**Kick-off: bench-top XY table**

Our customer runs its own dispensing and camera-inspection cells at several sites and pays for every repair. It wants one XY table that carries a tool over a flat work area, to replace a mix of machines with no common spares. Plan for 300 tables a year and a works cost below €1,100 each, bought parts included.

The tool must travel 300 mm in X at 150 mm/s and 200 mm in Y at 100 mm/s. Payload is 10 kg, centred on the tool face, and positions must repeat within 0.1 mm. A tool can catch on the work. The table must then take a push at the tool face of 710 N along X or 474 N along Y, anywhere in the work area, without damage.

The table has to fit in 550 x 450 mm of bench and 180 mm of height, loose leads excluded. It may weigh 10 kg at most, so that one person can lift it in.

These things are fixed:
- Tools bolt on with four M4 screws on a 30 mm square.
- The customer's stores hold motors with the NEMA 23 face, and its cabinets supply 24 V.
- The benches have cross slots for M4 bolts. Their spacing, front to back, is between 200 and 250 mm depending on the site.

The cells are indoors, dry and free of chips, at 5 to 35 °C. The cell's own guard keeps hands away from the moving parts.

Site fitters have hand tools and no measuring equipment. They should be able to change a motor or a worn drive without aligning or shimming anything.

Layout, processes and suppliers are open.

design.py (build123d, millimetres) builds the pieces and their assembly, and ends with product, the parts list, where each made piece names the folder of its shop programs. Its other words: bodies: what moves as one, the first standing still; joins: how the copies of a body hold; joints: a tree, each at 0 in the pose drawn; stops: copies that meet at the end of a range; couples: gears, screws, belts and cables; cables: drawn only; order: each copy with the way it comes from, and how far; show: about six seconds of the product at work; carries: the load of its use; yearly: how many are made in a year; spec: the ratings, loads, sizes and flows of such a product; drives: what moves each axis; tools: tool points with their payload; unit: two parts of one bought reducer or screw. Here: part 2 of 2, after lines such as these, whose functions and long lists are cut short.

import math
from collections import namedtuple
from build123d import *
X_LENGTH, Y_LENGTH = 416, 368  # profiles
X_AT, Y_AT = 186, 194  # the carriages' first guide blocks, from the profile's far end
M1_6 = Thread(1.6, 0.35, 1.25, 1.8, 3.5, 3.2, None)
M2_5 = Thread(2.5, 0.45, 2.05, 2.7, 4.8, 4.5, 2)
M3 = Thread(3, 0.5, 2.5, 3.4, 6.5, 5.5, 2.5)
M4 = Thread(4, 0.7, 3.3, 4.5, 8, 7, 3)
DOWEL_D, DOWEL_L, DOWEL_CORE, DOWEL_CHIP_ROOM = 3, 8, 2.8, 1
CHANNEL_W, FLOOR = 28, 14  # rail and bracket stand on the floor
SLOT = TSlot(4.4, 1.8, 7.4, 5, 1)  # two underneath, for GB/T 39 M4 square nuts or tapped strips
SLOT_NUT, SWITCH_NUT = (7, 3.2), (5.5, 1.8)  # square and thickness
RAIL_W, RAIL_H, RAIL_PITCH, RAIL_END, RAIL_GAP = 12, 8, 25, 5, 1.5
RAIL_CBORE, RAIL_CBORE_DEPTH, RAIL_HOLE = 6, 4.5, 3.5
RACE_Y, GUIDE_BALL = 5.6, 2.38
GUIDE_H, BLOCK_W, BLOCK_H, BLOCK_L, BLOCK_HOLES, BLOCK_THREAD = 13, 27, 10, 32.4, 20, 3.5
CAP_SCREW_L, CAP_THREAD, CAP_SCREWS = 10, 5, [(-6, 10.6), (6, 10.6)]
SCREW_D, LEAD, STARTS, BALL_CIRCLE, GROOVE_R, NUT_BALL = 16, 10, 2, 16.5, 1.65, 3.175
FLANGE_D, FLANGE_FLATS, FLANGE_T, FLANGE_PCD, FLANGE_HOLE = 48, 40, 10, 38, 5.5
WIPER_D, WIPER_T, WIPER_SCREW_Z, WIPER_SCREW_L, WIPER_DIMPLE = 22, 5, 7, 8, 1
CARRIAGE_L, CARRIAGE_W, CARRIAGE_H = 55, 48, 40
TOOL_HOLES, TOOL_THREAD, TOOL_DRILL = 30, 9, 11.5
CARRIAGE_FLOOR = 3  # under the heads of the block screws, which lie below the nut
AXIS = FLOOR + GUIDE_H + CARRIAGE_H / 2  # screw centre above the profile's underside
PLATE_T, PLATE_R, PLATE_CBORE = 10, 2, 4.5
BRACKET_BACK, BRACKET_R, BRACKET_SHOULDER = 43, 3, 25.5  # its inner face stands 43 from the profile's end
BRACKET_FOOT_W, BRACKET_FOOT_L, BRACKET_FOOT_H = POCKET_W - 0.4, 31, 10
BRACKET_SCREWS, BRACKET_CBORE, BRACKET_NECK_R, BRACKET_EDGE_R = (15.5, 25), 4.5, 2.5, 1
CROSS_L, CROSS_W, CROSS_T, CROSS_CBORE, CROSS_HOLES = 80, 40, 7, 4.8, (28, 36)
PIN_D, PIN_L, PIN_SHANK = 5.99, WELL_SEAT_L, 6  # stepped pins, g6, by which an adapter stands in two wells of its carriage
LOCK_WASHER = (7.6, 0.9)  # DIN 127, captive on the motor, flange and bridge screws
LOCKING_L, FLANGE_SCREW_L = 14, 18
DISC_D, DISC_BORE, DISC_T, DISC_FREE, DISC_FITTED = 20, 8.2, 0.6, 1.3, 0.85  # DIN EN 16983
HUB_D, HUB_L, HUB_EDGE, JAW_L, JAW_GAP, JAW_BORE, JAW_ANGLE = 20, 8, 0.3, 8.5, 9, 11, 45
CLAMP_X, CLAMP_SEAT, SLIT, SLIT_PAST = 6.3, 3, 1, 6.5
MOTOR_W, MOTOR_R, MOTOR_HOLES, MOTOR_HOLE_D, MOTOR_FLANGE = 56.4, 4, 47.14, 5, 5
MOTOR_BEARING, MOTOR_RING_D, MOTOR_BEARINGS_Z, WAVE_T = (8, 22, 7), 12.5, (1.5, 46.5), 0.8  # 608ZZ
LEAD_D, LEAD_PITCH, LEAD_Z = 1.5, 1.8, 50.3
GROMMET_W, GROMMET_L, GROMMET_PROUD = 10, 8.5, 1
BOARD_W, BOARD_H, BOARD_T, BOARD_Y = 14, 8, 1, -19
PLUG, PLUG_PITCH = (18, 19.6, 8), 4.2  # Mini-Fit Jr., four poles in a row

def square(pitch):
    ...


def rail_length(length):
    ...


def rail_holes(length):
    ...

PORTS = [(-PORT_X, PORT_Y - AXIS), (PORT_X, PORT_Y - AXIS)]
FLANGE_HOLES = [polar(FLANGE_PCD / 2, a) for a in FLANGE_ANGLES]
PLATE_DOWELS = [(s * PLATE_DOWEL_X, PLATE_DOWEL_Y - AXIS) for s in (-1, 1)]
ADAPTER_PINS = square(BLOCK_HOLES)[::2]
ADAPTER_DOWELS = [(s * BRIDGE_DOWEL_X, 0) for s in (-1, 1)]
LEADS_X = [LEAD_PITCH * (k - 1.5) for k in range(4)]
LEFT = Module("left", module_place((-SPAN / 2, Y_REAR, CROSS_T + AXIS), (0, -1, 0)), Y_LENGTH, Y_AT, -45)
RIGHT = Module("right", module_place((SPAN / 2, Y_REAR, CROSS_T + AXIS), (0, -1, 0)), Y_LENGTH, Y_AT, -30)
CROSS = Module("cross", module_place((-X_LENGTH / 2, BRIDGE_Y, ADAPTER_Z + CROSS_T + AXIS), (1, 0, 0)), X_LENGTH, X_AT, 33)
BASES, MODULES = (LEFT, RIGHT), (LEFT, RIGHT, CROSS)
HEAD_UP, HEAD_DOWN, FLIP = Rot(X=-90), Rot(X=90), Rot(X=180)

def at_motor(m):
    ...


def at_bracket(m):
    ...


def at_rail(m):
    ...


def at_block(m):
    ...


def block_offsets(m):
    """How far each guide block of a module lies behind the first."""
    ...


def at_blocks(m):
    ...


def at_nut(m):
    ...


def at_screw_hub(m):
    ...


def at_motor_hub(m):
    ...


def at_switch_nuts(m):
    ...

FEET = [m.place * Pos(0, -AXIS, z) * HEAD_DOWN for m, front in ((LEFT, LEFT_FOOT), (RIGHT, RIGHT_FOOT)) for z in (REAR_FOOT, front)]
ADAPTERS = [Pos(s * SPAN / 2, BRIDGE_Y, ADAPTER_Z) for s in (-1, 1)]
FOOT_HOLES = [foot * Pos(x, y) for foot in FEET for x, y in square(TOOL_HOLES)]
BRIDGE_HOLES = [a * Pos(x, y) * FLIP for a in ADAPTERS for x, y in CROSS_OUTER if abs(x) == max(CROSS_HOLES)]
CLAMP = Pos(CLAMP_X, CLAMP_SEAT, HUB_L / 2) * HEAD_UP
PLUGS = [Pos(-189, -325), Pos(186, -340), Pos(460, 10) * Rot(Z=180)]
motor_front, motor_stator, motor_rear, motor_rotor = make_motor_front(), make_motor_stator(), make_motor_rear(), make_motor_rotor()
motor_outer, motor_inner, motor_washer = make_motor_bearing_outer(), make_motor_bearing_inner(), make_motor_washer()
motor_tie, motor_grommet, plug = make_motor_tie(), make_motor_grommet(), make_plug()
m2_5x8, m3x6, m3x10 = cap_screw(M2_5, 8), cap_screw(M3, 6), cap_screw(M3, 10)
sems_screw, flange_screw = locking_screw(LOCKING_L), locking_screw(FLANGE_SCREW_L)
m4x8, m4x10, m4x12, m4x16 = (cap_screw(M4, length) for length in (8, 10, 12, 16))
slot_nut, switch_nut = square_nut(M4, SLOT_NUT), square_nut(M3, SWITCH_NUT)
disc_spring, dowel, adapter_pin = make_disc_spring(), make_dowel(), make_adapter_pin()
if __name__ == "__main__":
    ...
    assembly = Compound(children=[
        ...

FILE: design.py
        *[at_motor(m) * Pos(Z=MOTOR_BEARINGS_Z[1] + MOTOR_BEARING[2]) * motor_washer for m in MODULES],  # Motor wave washer
        *[at_motor(m) * motor_rotor for m in MODULES],  # Motor rotor
        *[place * plug for place in PLUGS],  # Plug
        *[at_rail(m) * Pos(0, RAIL_H - RAIL_CBORE_DEPTH, z) * HEAD_UP * m3x10 for m in MODULES for z in rail_holes(m.length)],  # Rail screw
        *[place * Pos(x, GUIDE_H + CARRIAGE_FLOOR, z) * HEAD_UP * m3x6 for m in MODULES for place in at_blocks(m) for x, z in square(BLOCK_HOLES)],  # Block screw
        *[at_nut(m) * Pos(x, y, FLANGE_T) * flange_screw for m in MODULES for x, y in FLANGE_HOLES],  # Flange screw
        *[at_bracket(m) * Pos(0, FLOOR + BRACKET_FOOT_H - BRACKET_CBORE - AXIS, z) * HEAD_UP * m4x12 for m in MODULES for z in BRACKET_SCREWS],  # Bracket screw
        *[m.place * Pos(x, y, PLATE_CBORE - PLATE_T) * FLIP * m4x16 for m in MODULES for x, y in PORTS],  # End plate screw
        *[at_motor(m) * Pos(x, y, -PLATE_CBORE) * m4x16 for m in MODULES for x, y in PORTS],  # Motor plate screw
        *[at_motor(m) * Pos(x, y, MOTOR_FLANGE) * sems_screw for m in MODULES for x, y in square(MOTOR_HOLES)],  # Motor screw
        *[at(m) * CLAMP * m2_5x8 for m in MODULES for at in (at_screw_hub, at_motor_hub)],  # Clamp screw
        *[hole * Pos(Z=CROSS_T - CROSS_CBORE) * m4x8 for hole in FOOT_HOLES],  # Foot screw
        *[a * Pos(x, y, CROSS_T - CROSS_CBORE) * m4x10 for a in ADAPTERS for x, y in square(TOOL_HOLES)],  # Adapter screw
        *[hole * sems_screw for hole in BRIDGE_HOLES],  # Bridge screw
        *[hole * Pos(Z=-SLOT.lip) * slot_nut for hole in FOOT_HOLES],  # Slot nut
        *[m.place * Pos(x, y, z - DOWEL_L / 2) * dowel for m in MODULES for z in (0, m.length) for x, y in PLATE_DOWELS],  # Plate dowel
        *[a * Pos(x, y, CROSS_T - DOWEL_L / 2) * dowel for a in ADAPTERS for x, y in ADAPTER_DOWELS],  # Bridge dowel
        *[a * Pos(x, y) * adapter_pin for a in ADAPTERS for x, y in ADAPTER_PINS],  # Adapter pin
        *[place * switch_nut for m in MODULES for place in at_switch_nuts(m)],  # Switch nut
    ])


# ---------------------------------------------------------------- the product

MOTOR = "stepper motor NEMA 23 57x56, 1.8 deg, 2.8 A, 1.26 N m, 4 leads"
BALL_SCREW = "ball screw 1610 C7 with flanged nut, ends machined"
GUIDE_BLOCK = "linear guide block MGN12H"
BEARING = "angular contact ball bearing 708A 8x22x7, 30 deg, sealed"
COUPLING = "jaw coupling D20 L25, clamp hubs 6.35 and 8, 5 N m"
HOLDING_TORQUE, EFFICIENCY, PAYLOAD = 1.26, 0.9, 10  # N m, of the ball screw, kg
PEAK_THRUST = round(2 * math.pi * HOLDING_TORQUE * EFFICIENCY / (LEAD / 1000), -1)
RATED_THRUST = round(PEAK_THRUST / 3)  # what is left at speed
BLACK, STEEL = "#232428 anodised aluminium", "polished steel"
SILVER = "aluminium"


def made(folder, finish=BLACK, material="aluminium 6061-T6"):
    return {"folder": folder, "material": material, "finish": finish}


def bought(name, material, finish, grams, **more):
    return {"bought": name, "material": material, "finish": finish, "grams": grams, **more}


def screw(size, finish="stainless steel"):
    return {"bought": f"ISO4762 {size}", "finish": finish}


def female(thread, start, end):
    return {"male": False, "d": thread.d, "pitch": thread.pitch, "from": list(start), "to": list(end)}


def male(thread, start, end):
    return {**female(thread, start, end), "male": True}


def locking(length, grams):
    return bought(f"SEMS socket cap screw M4, {length} long, with captive spring washer", "stainless steel 304", "stainless steel", grams,
                  threads=[male(M4, (0, 0, 0), (0, 0, LOCK_WASHER[1] - length))])


def coupling_hub():
    return bought(COUPLING, "aluminium 6061-T6", SILVER, 7, threads=[female(M2_5, (CLAMP_X, -SLIT / 2, HUB_L / 2), (CLAMP_X, -CLAMP_X, HUB_L / 2))])


def nut(name, thread, size, grams):
    return bought(name, "steel", "zinc steel", grams, threads=[female(thread, (0, 0, 0), (0, 0, -size[1]))])


def of(m, name, each=1):
    """The copies of a piece that belong to module m."""
    first = MODULES.index(m) * each
    return [f"{name}-{first + k + 1}" for k in range(each)]


def sized(m, name):
    """The copy of a piece that is cut to the module's length."""
    return [f"X {name}-1" if m is CROSS else f"Y {name}-{MODULES.index(m) + 1}"]


def along_rail(m, name):
    first = sum(len(rail_holes(other.length)) for other in MODULES[:MODULES.index(m)])
    return [f"{name}-{first + k + 1}" for k in range(len(rail_holes(m.length)))]


def motor_case(m):
    once = ("front cap", "stator", "insulator", "winding", "rear cap", "lead board", "grommet", "wave washer")
    return [c for name in once for c in of(m, f"Motor {name}")] + of(m, "Motor tie screw", 4) + of(m, "Motor bearing outer ring", 2)


def motor_rotor_set(m):
    return of(m, "Motor rotor") + of(m, "Motor bearing inner ring", 2)


def nut_set(m):
    return of(m, "Ball nut") + of(m, "Nut balls") + of(m, "Nut wiper", 2) + of(m, "Wiper screw")


def of_block(m, k, name, each=1):
    """The copies of a piece that belong to guide block k of module m; the cross module comes last and has only one block."""
    first = (2 * MODULES.index(m) + k) * each
    return [f"{name}-{first + n + 1}" for n in range(each)]


def block_set(m, k):
    return (of_block(m, k, "Guide block") + of_block(m, k, "Block balls") + of_block(m, k, "Block end cap", 2)
            + of_block(m, k, "Block scraper", 2) + of_block(m, k, "Block cap screw", 4))


def coupling_set(m):
    return of(m, "Screw hub") + (["X spider-1"] if m is CROSS else of(m, "Spider")) + of(m, "Motor hub")


def strips(m):
    return sized(m, "rail strip") + (["Bridge strip-1", "Bridge strip-2"] if m is CROSS else [])


def adapter_plate(m):
    return f"Cross plate-{len(FEET) + BASES.index(m) + 1}"


def fixed(m):
    return (sized(m, "profile") + sized(m, "rail") + along_rail(m, "Rail screw") + strips(m) + of(m, "Switch nut", 6) + of(m, "Plate dowel", 4)
            + of(m, "End plate") + of(m, "End plate screw", 2) + of(m, "Disc spring", 2) + of(m, "Bracket") + of(m, "Bracket screw", 2)
            + of(m, "Bearing outer ring", 2) + of(m, "Motor plate") + of(m, "Motor plate screw", 2) + motor_case(m) + of(m, "Motor screw", 4))


def feet(m):
    return of(m, "Cross plate", 2) + of(m, "Foot screw", 8) + of(m, "Slot nut", 8)


def adapter(m):
    return [adapter_plate(m)] + of(m, "Adapter pin", 2) + of(m, "Adapter screw", 4) + of(m, "Bridge dowel", 2) + of(m, "Bridge screw", 4)


def turning(m):
    return sized(m, "ball screw") + of(m, "Bearing inner ring", 2) + coupling_set(m) + of(m, "Clamp screw", 2) + motor_rotor_set(m)


def sliding(m):
    blocks = [c for k in range(len(block_offsets(m))) for c in block_set(m, k) + of_block(m, k, "Block screw", 4)]
    return sized(m, "carriage") + nut_set(m) + blocks + of(m, "Flange screw", 6)


def point(place, *xyz):
    return [round(v, 3) for v in (place * Pos(*xyz)).position]


def way(place, *xyz):
    return [round(v, 6) for v in (place * Pos(*xyz)).position - place.position]


def travel(m):
    """From the end plate to where the flange screws' heads meet the bracket."""
    return [CARRIAGE_L / 2 + max(block_offsets(m)) - m.at, round(m.length - BRACKET_BACK - M4.d - LOCK_WASHER[1] - FLANGE_T - CARRIAGE_L / 2 - m.at, 1)]


def put(copies, direction, distance):
    return {"put": copies, "from": direction, "travel": distance}


def foot_steps(m):
    """Each foot takes its screws and nuts loosely, slides into the open slots, and is tightened with the profile on its back."""
    steps = []
    for k, name in ((1, "front"), (0, "rear")):
        screws, nuts = (of(m, piece, 8)[4 * k:4 * k + 4] for piece in ("Foot screw", "Slot nut"))
        steps += [{"group": f"{m.name} {name} foot", "steps": [{"put": [of(m, "Cross plate", 2)[k]]}, put(screws, [0, 0, -1], 20), put(nuts, [0, 0, 1], 10)]},
                  put([f"@{m.name} {name} foot"], way(m.place, 0, 0, -1), m.length + 10)]
    return steps


def module_steps(m):
    """One module. Groove, pocket, ribs and dowels bring rail, nut, bearings and motor into line, so nothing is aligned by hand."""
    up, drive_end, far_end = way(m.place, 0, 1, 0), way(m.place, 0, 0, 1), way(m.place, 0, 0, -1)
    outer, inner, clamp, dowels = of(m, "Bearing outer ring", 2), of(m, "Bearing inner ring", 2), of(m, "Clamp screw", 2), of(m, "Plate dowel", 4)
    return [
        {"put": sized(m, "profile")},
        {"group": f"{m.name} motor plate", "steps": [{"put": of(m, "Motor plate")}, put(dowels[2:], far_end, 10)]},
        put([f"@{m.name} motor plate"], drive_end, 20),
        put(of(m, "Motor plate screw", 2), drive_end, 25),
        put(strips(m) + of(m, "Switch nut", 6), far_end, m.length + 10),
        *(foot_steps(m) if m in BASES else []),
        put(sized(m, "rail"), up, 30),
        put(along_rail(m, "Rail screw"), up, 30),
        {"put": of(m, "Bracket"), "path": [far_end, way(m.place, 0, 70, 0)]},
        put(of(m, "Bracket screw", 2), up, 50),
        {"group": f"{m.name} drive", "steps": [
            {"put": sized(m, "ball screw") + nut_set(m)},
            {"group": f"{m.name} carriage", "steps": [
                {"put": block_set(m, 0)}, put(sized(m, "carriage"), up, 20), put(of_block(m, 0, "Block screw", 4), up, 50),
                *([put(block_set(m, 1), way(m.place, 0, -1, 0), 20), put(of_block(m, 1, "Block screw", 4), up, 50)] if m in BASES else [])]},
            put([f"@{m.name} carriage"], far_end, m.at + CARRIAGE_L),
            put(of(m, "Flange screw", 6), drive_end, 25),
            # The bearings are pressed on by their inner rings, with a sleeve; their seats then slide over them
            put([outer[0], inner[0]], far_end, 15),
            put([outer[1], inner[1]], drive_end, 35)]},
        put([f"@{m.name} drive"], far_end, m.length),
        *[put([disc], far_end, 10) for disc in of(m, "Disc spring", 2)],
        {"group": f"{m.name} end plate", "steps": [{"put": of(m, "End plate")}, put(dowels[:2], drive_end, 10)]},
        put([f"@{m.name} end plate"], far_end, 20),
        put(of(m, "End plate screw", 2), far_end, 25),
        {"group": f"{m.name} motor", "steps": [{"put": motor_case(m) + motor_rotor_set(m)}, put(coupling_set(m), far_end, 25),
                                               put(clamp[1:], way(at_motor_hub(m), 0, 1, 0), 12)]},
        put([f"@{m.name} motor"], drive_end, 45),
        put(of(m, "Motor screw", 4), drive_end, 70),
        put(clamp[:1], way(at_screw_hub(m), 0, 1, 0), 12),
    ]


def base_steps(m):
    return module_steps(m) + [
        {"group": f"{m.name} adapter", "steps": [{"put": [adapter_plate(m)]}, put(of(m, "Adapter pin", 2), [0, 0, -1], 10), put(of(m, "Bridge dowel", 2), [0, 0, 1], 10)]},
        put([f"@{m.name} adapter"], [0, 0, 1], 20),
        put(of(m, "Adapter screw", 4), [0, 0, 1], 20)]


# Where each motor's leads lie between its grommet and its plug: body, place, direction.
LEAD_WAYS = [
    [("frame", (-170, -227, 9), (-0.6, -0.6, -0.5)), ("frame", (-184, -250, 1), (-0.2, -1, 0)), ("frame", (-186, -285, 1), (-0.1, -1, 0))],
    [("frame", (164, -227, 9), (0.2, -0.8, -0.5)), ("frame", (170, -255, 1), (0.4, -1, 0)), ("frame", (184, -298, 1), (0.1, -1, 0))],
    [("bridge", (282, 9, 81), (0.85, -0.2, -0.5)), ("bridge", (322, 0, 63), (0.85, -0.3, -0.4)), ("frame", (385, -50, 1), (0.8, -0.6, 0)),
     ("frame", (410, -140, 1), (0, -1, 0)), ("frame", (435, -170, 1), (1, 0, 0)), ("frame", (460, -140, 1), (0, 1, 0))],
]


def leads(m):
    """Four leads from the board in the motor, through its grommet, to the plug."""
    k, cables = MODULES.index(m), []
    body, down = "bridge" if m is CROSS else "frame", way(m.place, 0, -1, 0)
    for n, colour in enumerate(("black", "green", "red", "blue")):
        pole = PLUG_PITCH * (n - 1.5)
        through = [[body, point(at_motor(m), LEADS_X[n], y, LEAD_Z), down] for y in (BOARD_Y, -MOTOR_W / 2 - GROMMET_PROUD - 1)]
        for on, spot, heading in LEAD_WAYS[k]:
            beside = Vector(0, 0, 1).cross(Vector(heading)).normalized() * LEADS_X[n]
            through.append([on, list(Vector(spot) + beside), list(heading)])
        through += [["frame", point(PLUGS[k], pole, y, (PLUG[2] - 2) / 2), way(PLUGS[k], 0, -1, 0)] for y in (3, -3.5)]
        cables.append({"d": LEAD_D, "finish": f"{colour} plastic", "through": through})
    return cables


def slide_of(m):
    return "x" if m is CROSS else "y"


TOOL_POINT = point(CROSS.place, 0, CARRIAGE_H / 2, X_AT)

product = {
    "name": "RXS40XY-H1 ball screw gantry table",
    "yearly": 300,
    "pieces": {
        "X profile": made("x_profile", SILVER, "aluminium 6063-T6"),
        "Y profile": made("y_profile", SILVER, "aluminium 6063-T6"),
        "End plate": made("end_plate"),
        "Motor plate": made("motor_plate"),
        "Bracket": made("bracket"),
        "X carriage": made("x_carriage"),
        "Y carriage": made("y_carriage"),
        "Cross plate": made("cross_plate"),
        "X rail strip": made("x_rail_strip", "zinc steel", "steel C45"),
        "Y rail strip": made("y_rail_strip", "zinc steel", "steel C45"),
        "Bridge strip": made("bridge_strip", "zinc steel", "steel C45"),
        "Screw hub": coupling_hub(),
        "Motor hub": coupling_hub(),
        "Spider": bought(COUPLING, "TPU", "#d8373c plastic", 1.5),  # 98 Shore A
        "X spider": bought(COUPLING, "TPU", "#e2572f plastic", 1.5),
        "X ball screw": bought(BALL_SCREW, "hardened steel", STEEL, 505),
        "Y ball screw": bought(BALL_SCREW, "hardened steel", STEEL, 442),
        "Ball nut": bought(BALL_SCREW, "hardened steel", "steel", 175,
                           threads=[female(M3, (0, FLANGE_FLATS / 2, WIPER_SCREW_Z), (0, WIPER_D / 2, WIPER_SCREW_Z))]),
        "Nut balls": bought(BALL_SCREW, "hardened steel", STEEL, 10),
        "Nut wiper": bought(BALL_SCREW, "acetal (POM)", "#e9e6cf plastic", 1),
        "Wiper screw": bought(BALL_SCREW, "steel", "blackened steel", 0.3, threads=[male(M3, (0, 0, WIPER_SCREW_L), (0, 0, 0))]),
        "Bearing outer ring": bought(BEARING, "hardened steel", STEEL, 8),
        "Bearing inner ring": bought(BEARING, "hardened steel", STEEL, 4),
        "Disc spring": bought(f"disc spring DIN EN 16983 {DISC_D}x{DISC_BORE}x{DISC_T}, free height {DISC_FREE}", "spring steel", "blackened steel", 1.2),
        "X rail": bought(f"linear guide rail MGN12 x {rail_length(X_LENGTH):g}", "hardened steel", "steel", 240),
        "Y rail": bought(f"linear guide rail MGN12 x {rail_length(Y_LENGTH):g}", "hardened steel", "steel", 209),
        "Guide block": bought(GUIDE_BLOCK, "hardened steel", "steel", 46,
                              threads=[female(M3, (x, GUIDE_H, z), (x, GUIDE_H - BLOCK_THREAD, z)) for x, z in square(BLOCK_HOLES)]
                              + [female(M1_6, (x, y, end * BLOCK_L / 2), (x, y, end * (BLOCK_L / 2 - CAP_THREAD))) for x, y in CAP_SCREWS for end in (-1, 1)]),
        "Block balls": bought(GUIDE_BLOCK, "hardened steel", STEEL, 3.5),
        "Block end cap": bought(GUIDE_BLOCK, "acetal (POM)", "black plastic", 1.5),
        "Block scraper": bought(GUIDE_BLOCK, "rubber NBR", "#b3261e plastic", 0.5),
        "Block cap screw": bought(GUIDE_BLOCK, "steel", "steel", 0.2, threads=[male(M1_6, (0, 0, 0), (0, 0, -CAP_SCREW_L))]),
        "Motor front cap": bought(MOTOR, "aluminium A380", "aluminium", 60),
        "Motor stator": bought(MOTOR, "steel", "#2c2d31 paint", 295),
        "Motor insulator": bought(MOTOR, "PA6", "white plastic", 5),
        "Motor winding": bought(MOTOR, "copper", "copper", 62),
        "Motor rear cap": bought(MOTOR, "aluminium A380", "aluminium", 50),
        "Motor lead board": bought(MOTOR, "FR4", "green plastic", 0.5),
        "Motor grommet": bought(MOTOR, "rubber", "black rubber", 0.5),
        "Motor tie screw": bought(MOTOR, "steel", "zinc steel", 3),
        "Motor bearing outer ring": bought(MOTOR, "hardened steel", STEEL, 8),
        "Motor bearing inner ring": bought(MOTOR, "hardened steel", STEEL, 4),
        "Motor wave washer": bought(MOTOR, "spring steel", "blackened steel", 0.3),
        "Motor rotor": bought(MOTOR, "steel", "steel", 185),
        "Plug": bought("wire-to-wire plug Mini-Fit Jr., 4 poles, keyed and latching, 9 A", "PA6", "white plastic", 2),  # it mates with the cabinet's motor cable
        "Plate dowel": {"bought": f"ISO2338 {DOWEL_D}x{DOWEL_L}", "finish": "steel"},
        "Bridge dowel": {"bought": f"ISO2338 {DOWEL_D}x{DOWEL_L}", "finish": "steel"},
        "Adapter pin": bought(f"stepped locating pin, head 6 g6 x {PIN_L}, shank {DOWEL_D} m6 x {PIN_SHANK}", "hardened steel", "steel", 1.2),
        "Rail screw": screw("M3x10"),
        "Block screw": screw("M3x6", "blackened steel"),
        "Flange screw": locking(FLANGE_SCREW_L, 3),
        "Bracket screw": screw("M4x12", "blackened steel"),  # 12.9, at 4 N m
        "End plate screw": screw("M4x16", "blackened steel"),
        "Motor plate screw": screw("M4x16", "blackened steel"),
        "Motor screw": locking(LOCKING_L, 2.7),
        "Clamp screw": screw("M2.5x8", "blackened steel"),  # 12.9, at 1.2 N m: the hub holds 4 N m
        "Foot screw": screw("M4x8"),
        "Adapter screw": screw("M4x10"),
        "Bridge screw": locking(LOCKING_L, 2.7),
        "Slot nut": nut("square nut GB/T 39 M4, 7x7x3.2", M4, SLOT_NUT, 0.9),
        "Switch nut": nut("square nut DIN 562 M3", M3, SWITCH_NUT, 0.3),
    },
    # Each spindle turns as one, though its spider lets the rotor wind up a fraction of a degree against the screw
    "bodies": {
        "frame": fixed(LEFT) + fixed(RIGHT) + feet(LEFT) + feet(RIGHT),
        "bridge": fixed(CROSS) + [c for m in BASES for c in sliding(m) + adapter(m)],
        "tool carriage": sliding(CROSS),
        **{f"{m.name} spindle": turning(m) for m in MODULES},
    },
    "joins": [join for m in MODULES for join in (
        *([pin, *of(m, "End plate"), "press"] for pin in of(m, "Plate dowel", 4)[:2]),
        *([pin, *of(m, "Motor plate"), "press"] for pin in of(m, "Plate dowel", 4)[2:]),
        *([inner, *sized(m, "ball screw"), "press"] for inner in of(m, "Bearing inner ring", 2)),
        [*of(m, "Screw hub"), *sized(m, "ball screw"), "clamp"],
        [*of(m, "Motor hub"), *of(m, "Motor rotor"), "clamp"])]
    + [[pin, adapter_plate(m), "press"] for m in BASES for pin in of(m, "Adapter pin", 2) + of(m, "Bridge dowel", 2)],
    "joints": [
        {"name": "y", "type": "slide", "on": "frame", "moves": "bridge", "at": point(at_block(LEFT), 0, RACE_Y, 0), "axis": [0, -1, 0], "range": travel(LEFT)},
        {"name": "x", "type": "slide", "on": "bridge", "moves": "tool carriage", "at": point(at_block(CROSS), 0, RACE_Y, 0), "axis": [1, 0, 0], "range": travel(CROSS)},
        *[{"name": f"{m.name} screw", "type": "hinge", "on": "bridge" if m is CROSS else "frame", "moves": f"{m.name} spindle",
           "at": point(at_bracket(m), 0, 0, 0), "axis": way(m.place, 0, 0, 1)} for m in MODULES],
    ],
    "couples": [{"follows": f"{m.name} screw", "drive": slide_of(m), "ratio": -360 / LEAD, "between": sized(m, "ball screw") + of(m, "Ball nut"), "unit": True} for m in MODULES],
    "stops": [stop for m in MODULES for stop in (
        {"joint": slide_of(m), "at": travel(m)[0], "between": sized(m, "carriage") + of(m, "End plate")},
        {"joint": slide_of(m), "at": travel(m)[1], "between": of(m, "Flange screw", 6)[:1] + of(m, "Bracket")})],
    "drives": [{"joint": slide_of(m), "by": of(m, "Motor stator") + of(m, "Motor rotor"), "rated": RATED_THRUST, "peak": PEAK_THRUST,
                "speed": 150 if m is CROSS else 100, "brake": False} for m in MODULES],
    "tools": [{"on": "X carriage-1", "at": TOOL_POINT, "payload_kg": PAYLOAD}],
    # Supply: one rail, 24 V 14.6 A, in the user's cabinet; it is fused there, and its latching stop button cuts all three drivers.
    # Left Y motor: driver 1, 2.8 A a phase, by Plug-1. Right Y motor: driver 2, on the same step and direction, by Plug-2.
    # X motor: driver 3, by Plug-3. Leads are 20 AWG: black and green phase A, red and blue phase B.
    # A fault of either Y driver halts both. The green lead is no earth: the table carries 24 V only.
    # The lockable service switch comes loose with the table: in the cabinet it opens the step lines of X and Y, and the motors keep their holding current.
    # It has no brake, encoder, sensor, fan or guard: the machine that it is built into guards its carriages.
    "cables": [cable for m in MODULES for cable in leads(m)],
    "order": [
        {"group": "left module", "steps": base_steps(LEFT)},
        {"group": "right module", "steps": base_steps(RIGHT)},
        {"group": "cross module", "steps": module_steps(CROSS)},
        # The table is joined upside down in a nest: each base module is swung about its inner dowel against the nest's stops, square to X,
        # and only then are the bridge screws tightened, at 2 N m; the driver comes straight down
        {"group": "table", "steps": [
            {"put": ["@cross module"]},
            *[step for m in BASES for step in (put([f"@{m.name} module"], [0, 0, -1], 40), put(of(m, "Bridge screw", 4), [0, 0, -1], 80))]]},
        {"put": ["@table"]},
        put([c for m in MODULES for c in of(m, "Plug")], [0, 0, 1], 20),
    ],
    "carries": [{"on": ["X carriage-1"], "newtons": round(PAYLOAD * 9.81)}],
    "show": [
        {"move": {"x": -150, "y": -110}, "seconds": 1.2, "steady": True},
        {"move": {"x": 140}, "seconds": 2, "steady": True},
        {"move": {"y": 85}, "seconds": 2, "steady": True},
        {"move": {"x": 0, "y": 0}, "seconds": 1.1, "steady": True},
    ],
    "spec": {"grams": 9200, "volts": 24, "mates": [["Motor plate-1", "NEMA 23"], ["X carriage-1", "holes 30"]],
             "loads": [{"on": "X carriage-1", "newtons": PEAK_THRUST, "way": [-1, 0, 0], "at": TOOL_POINT},
                       {"on": "X carriage-1", "newtons": 2 * RATED_THRUST, "way": [0, 1, 0], "at": TOOL_POINT}]},
}
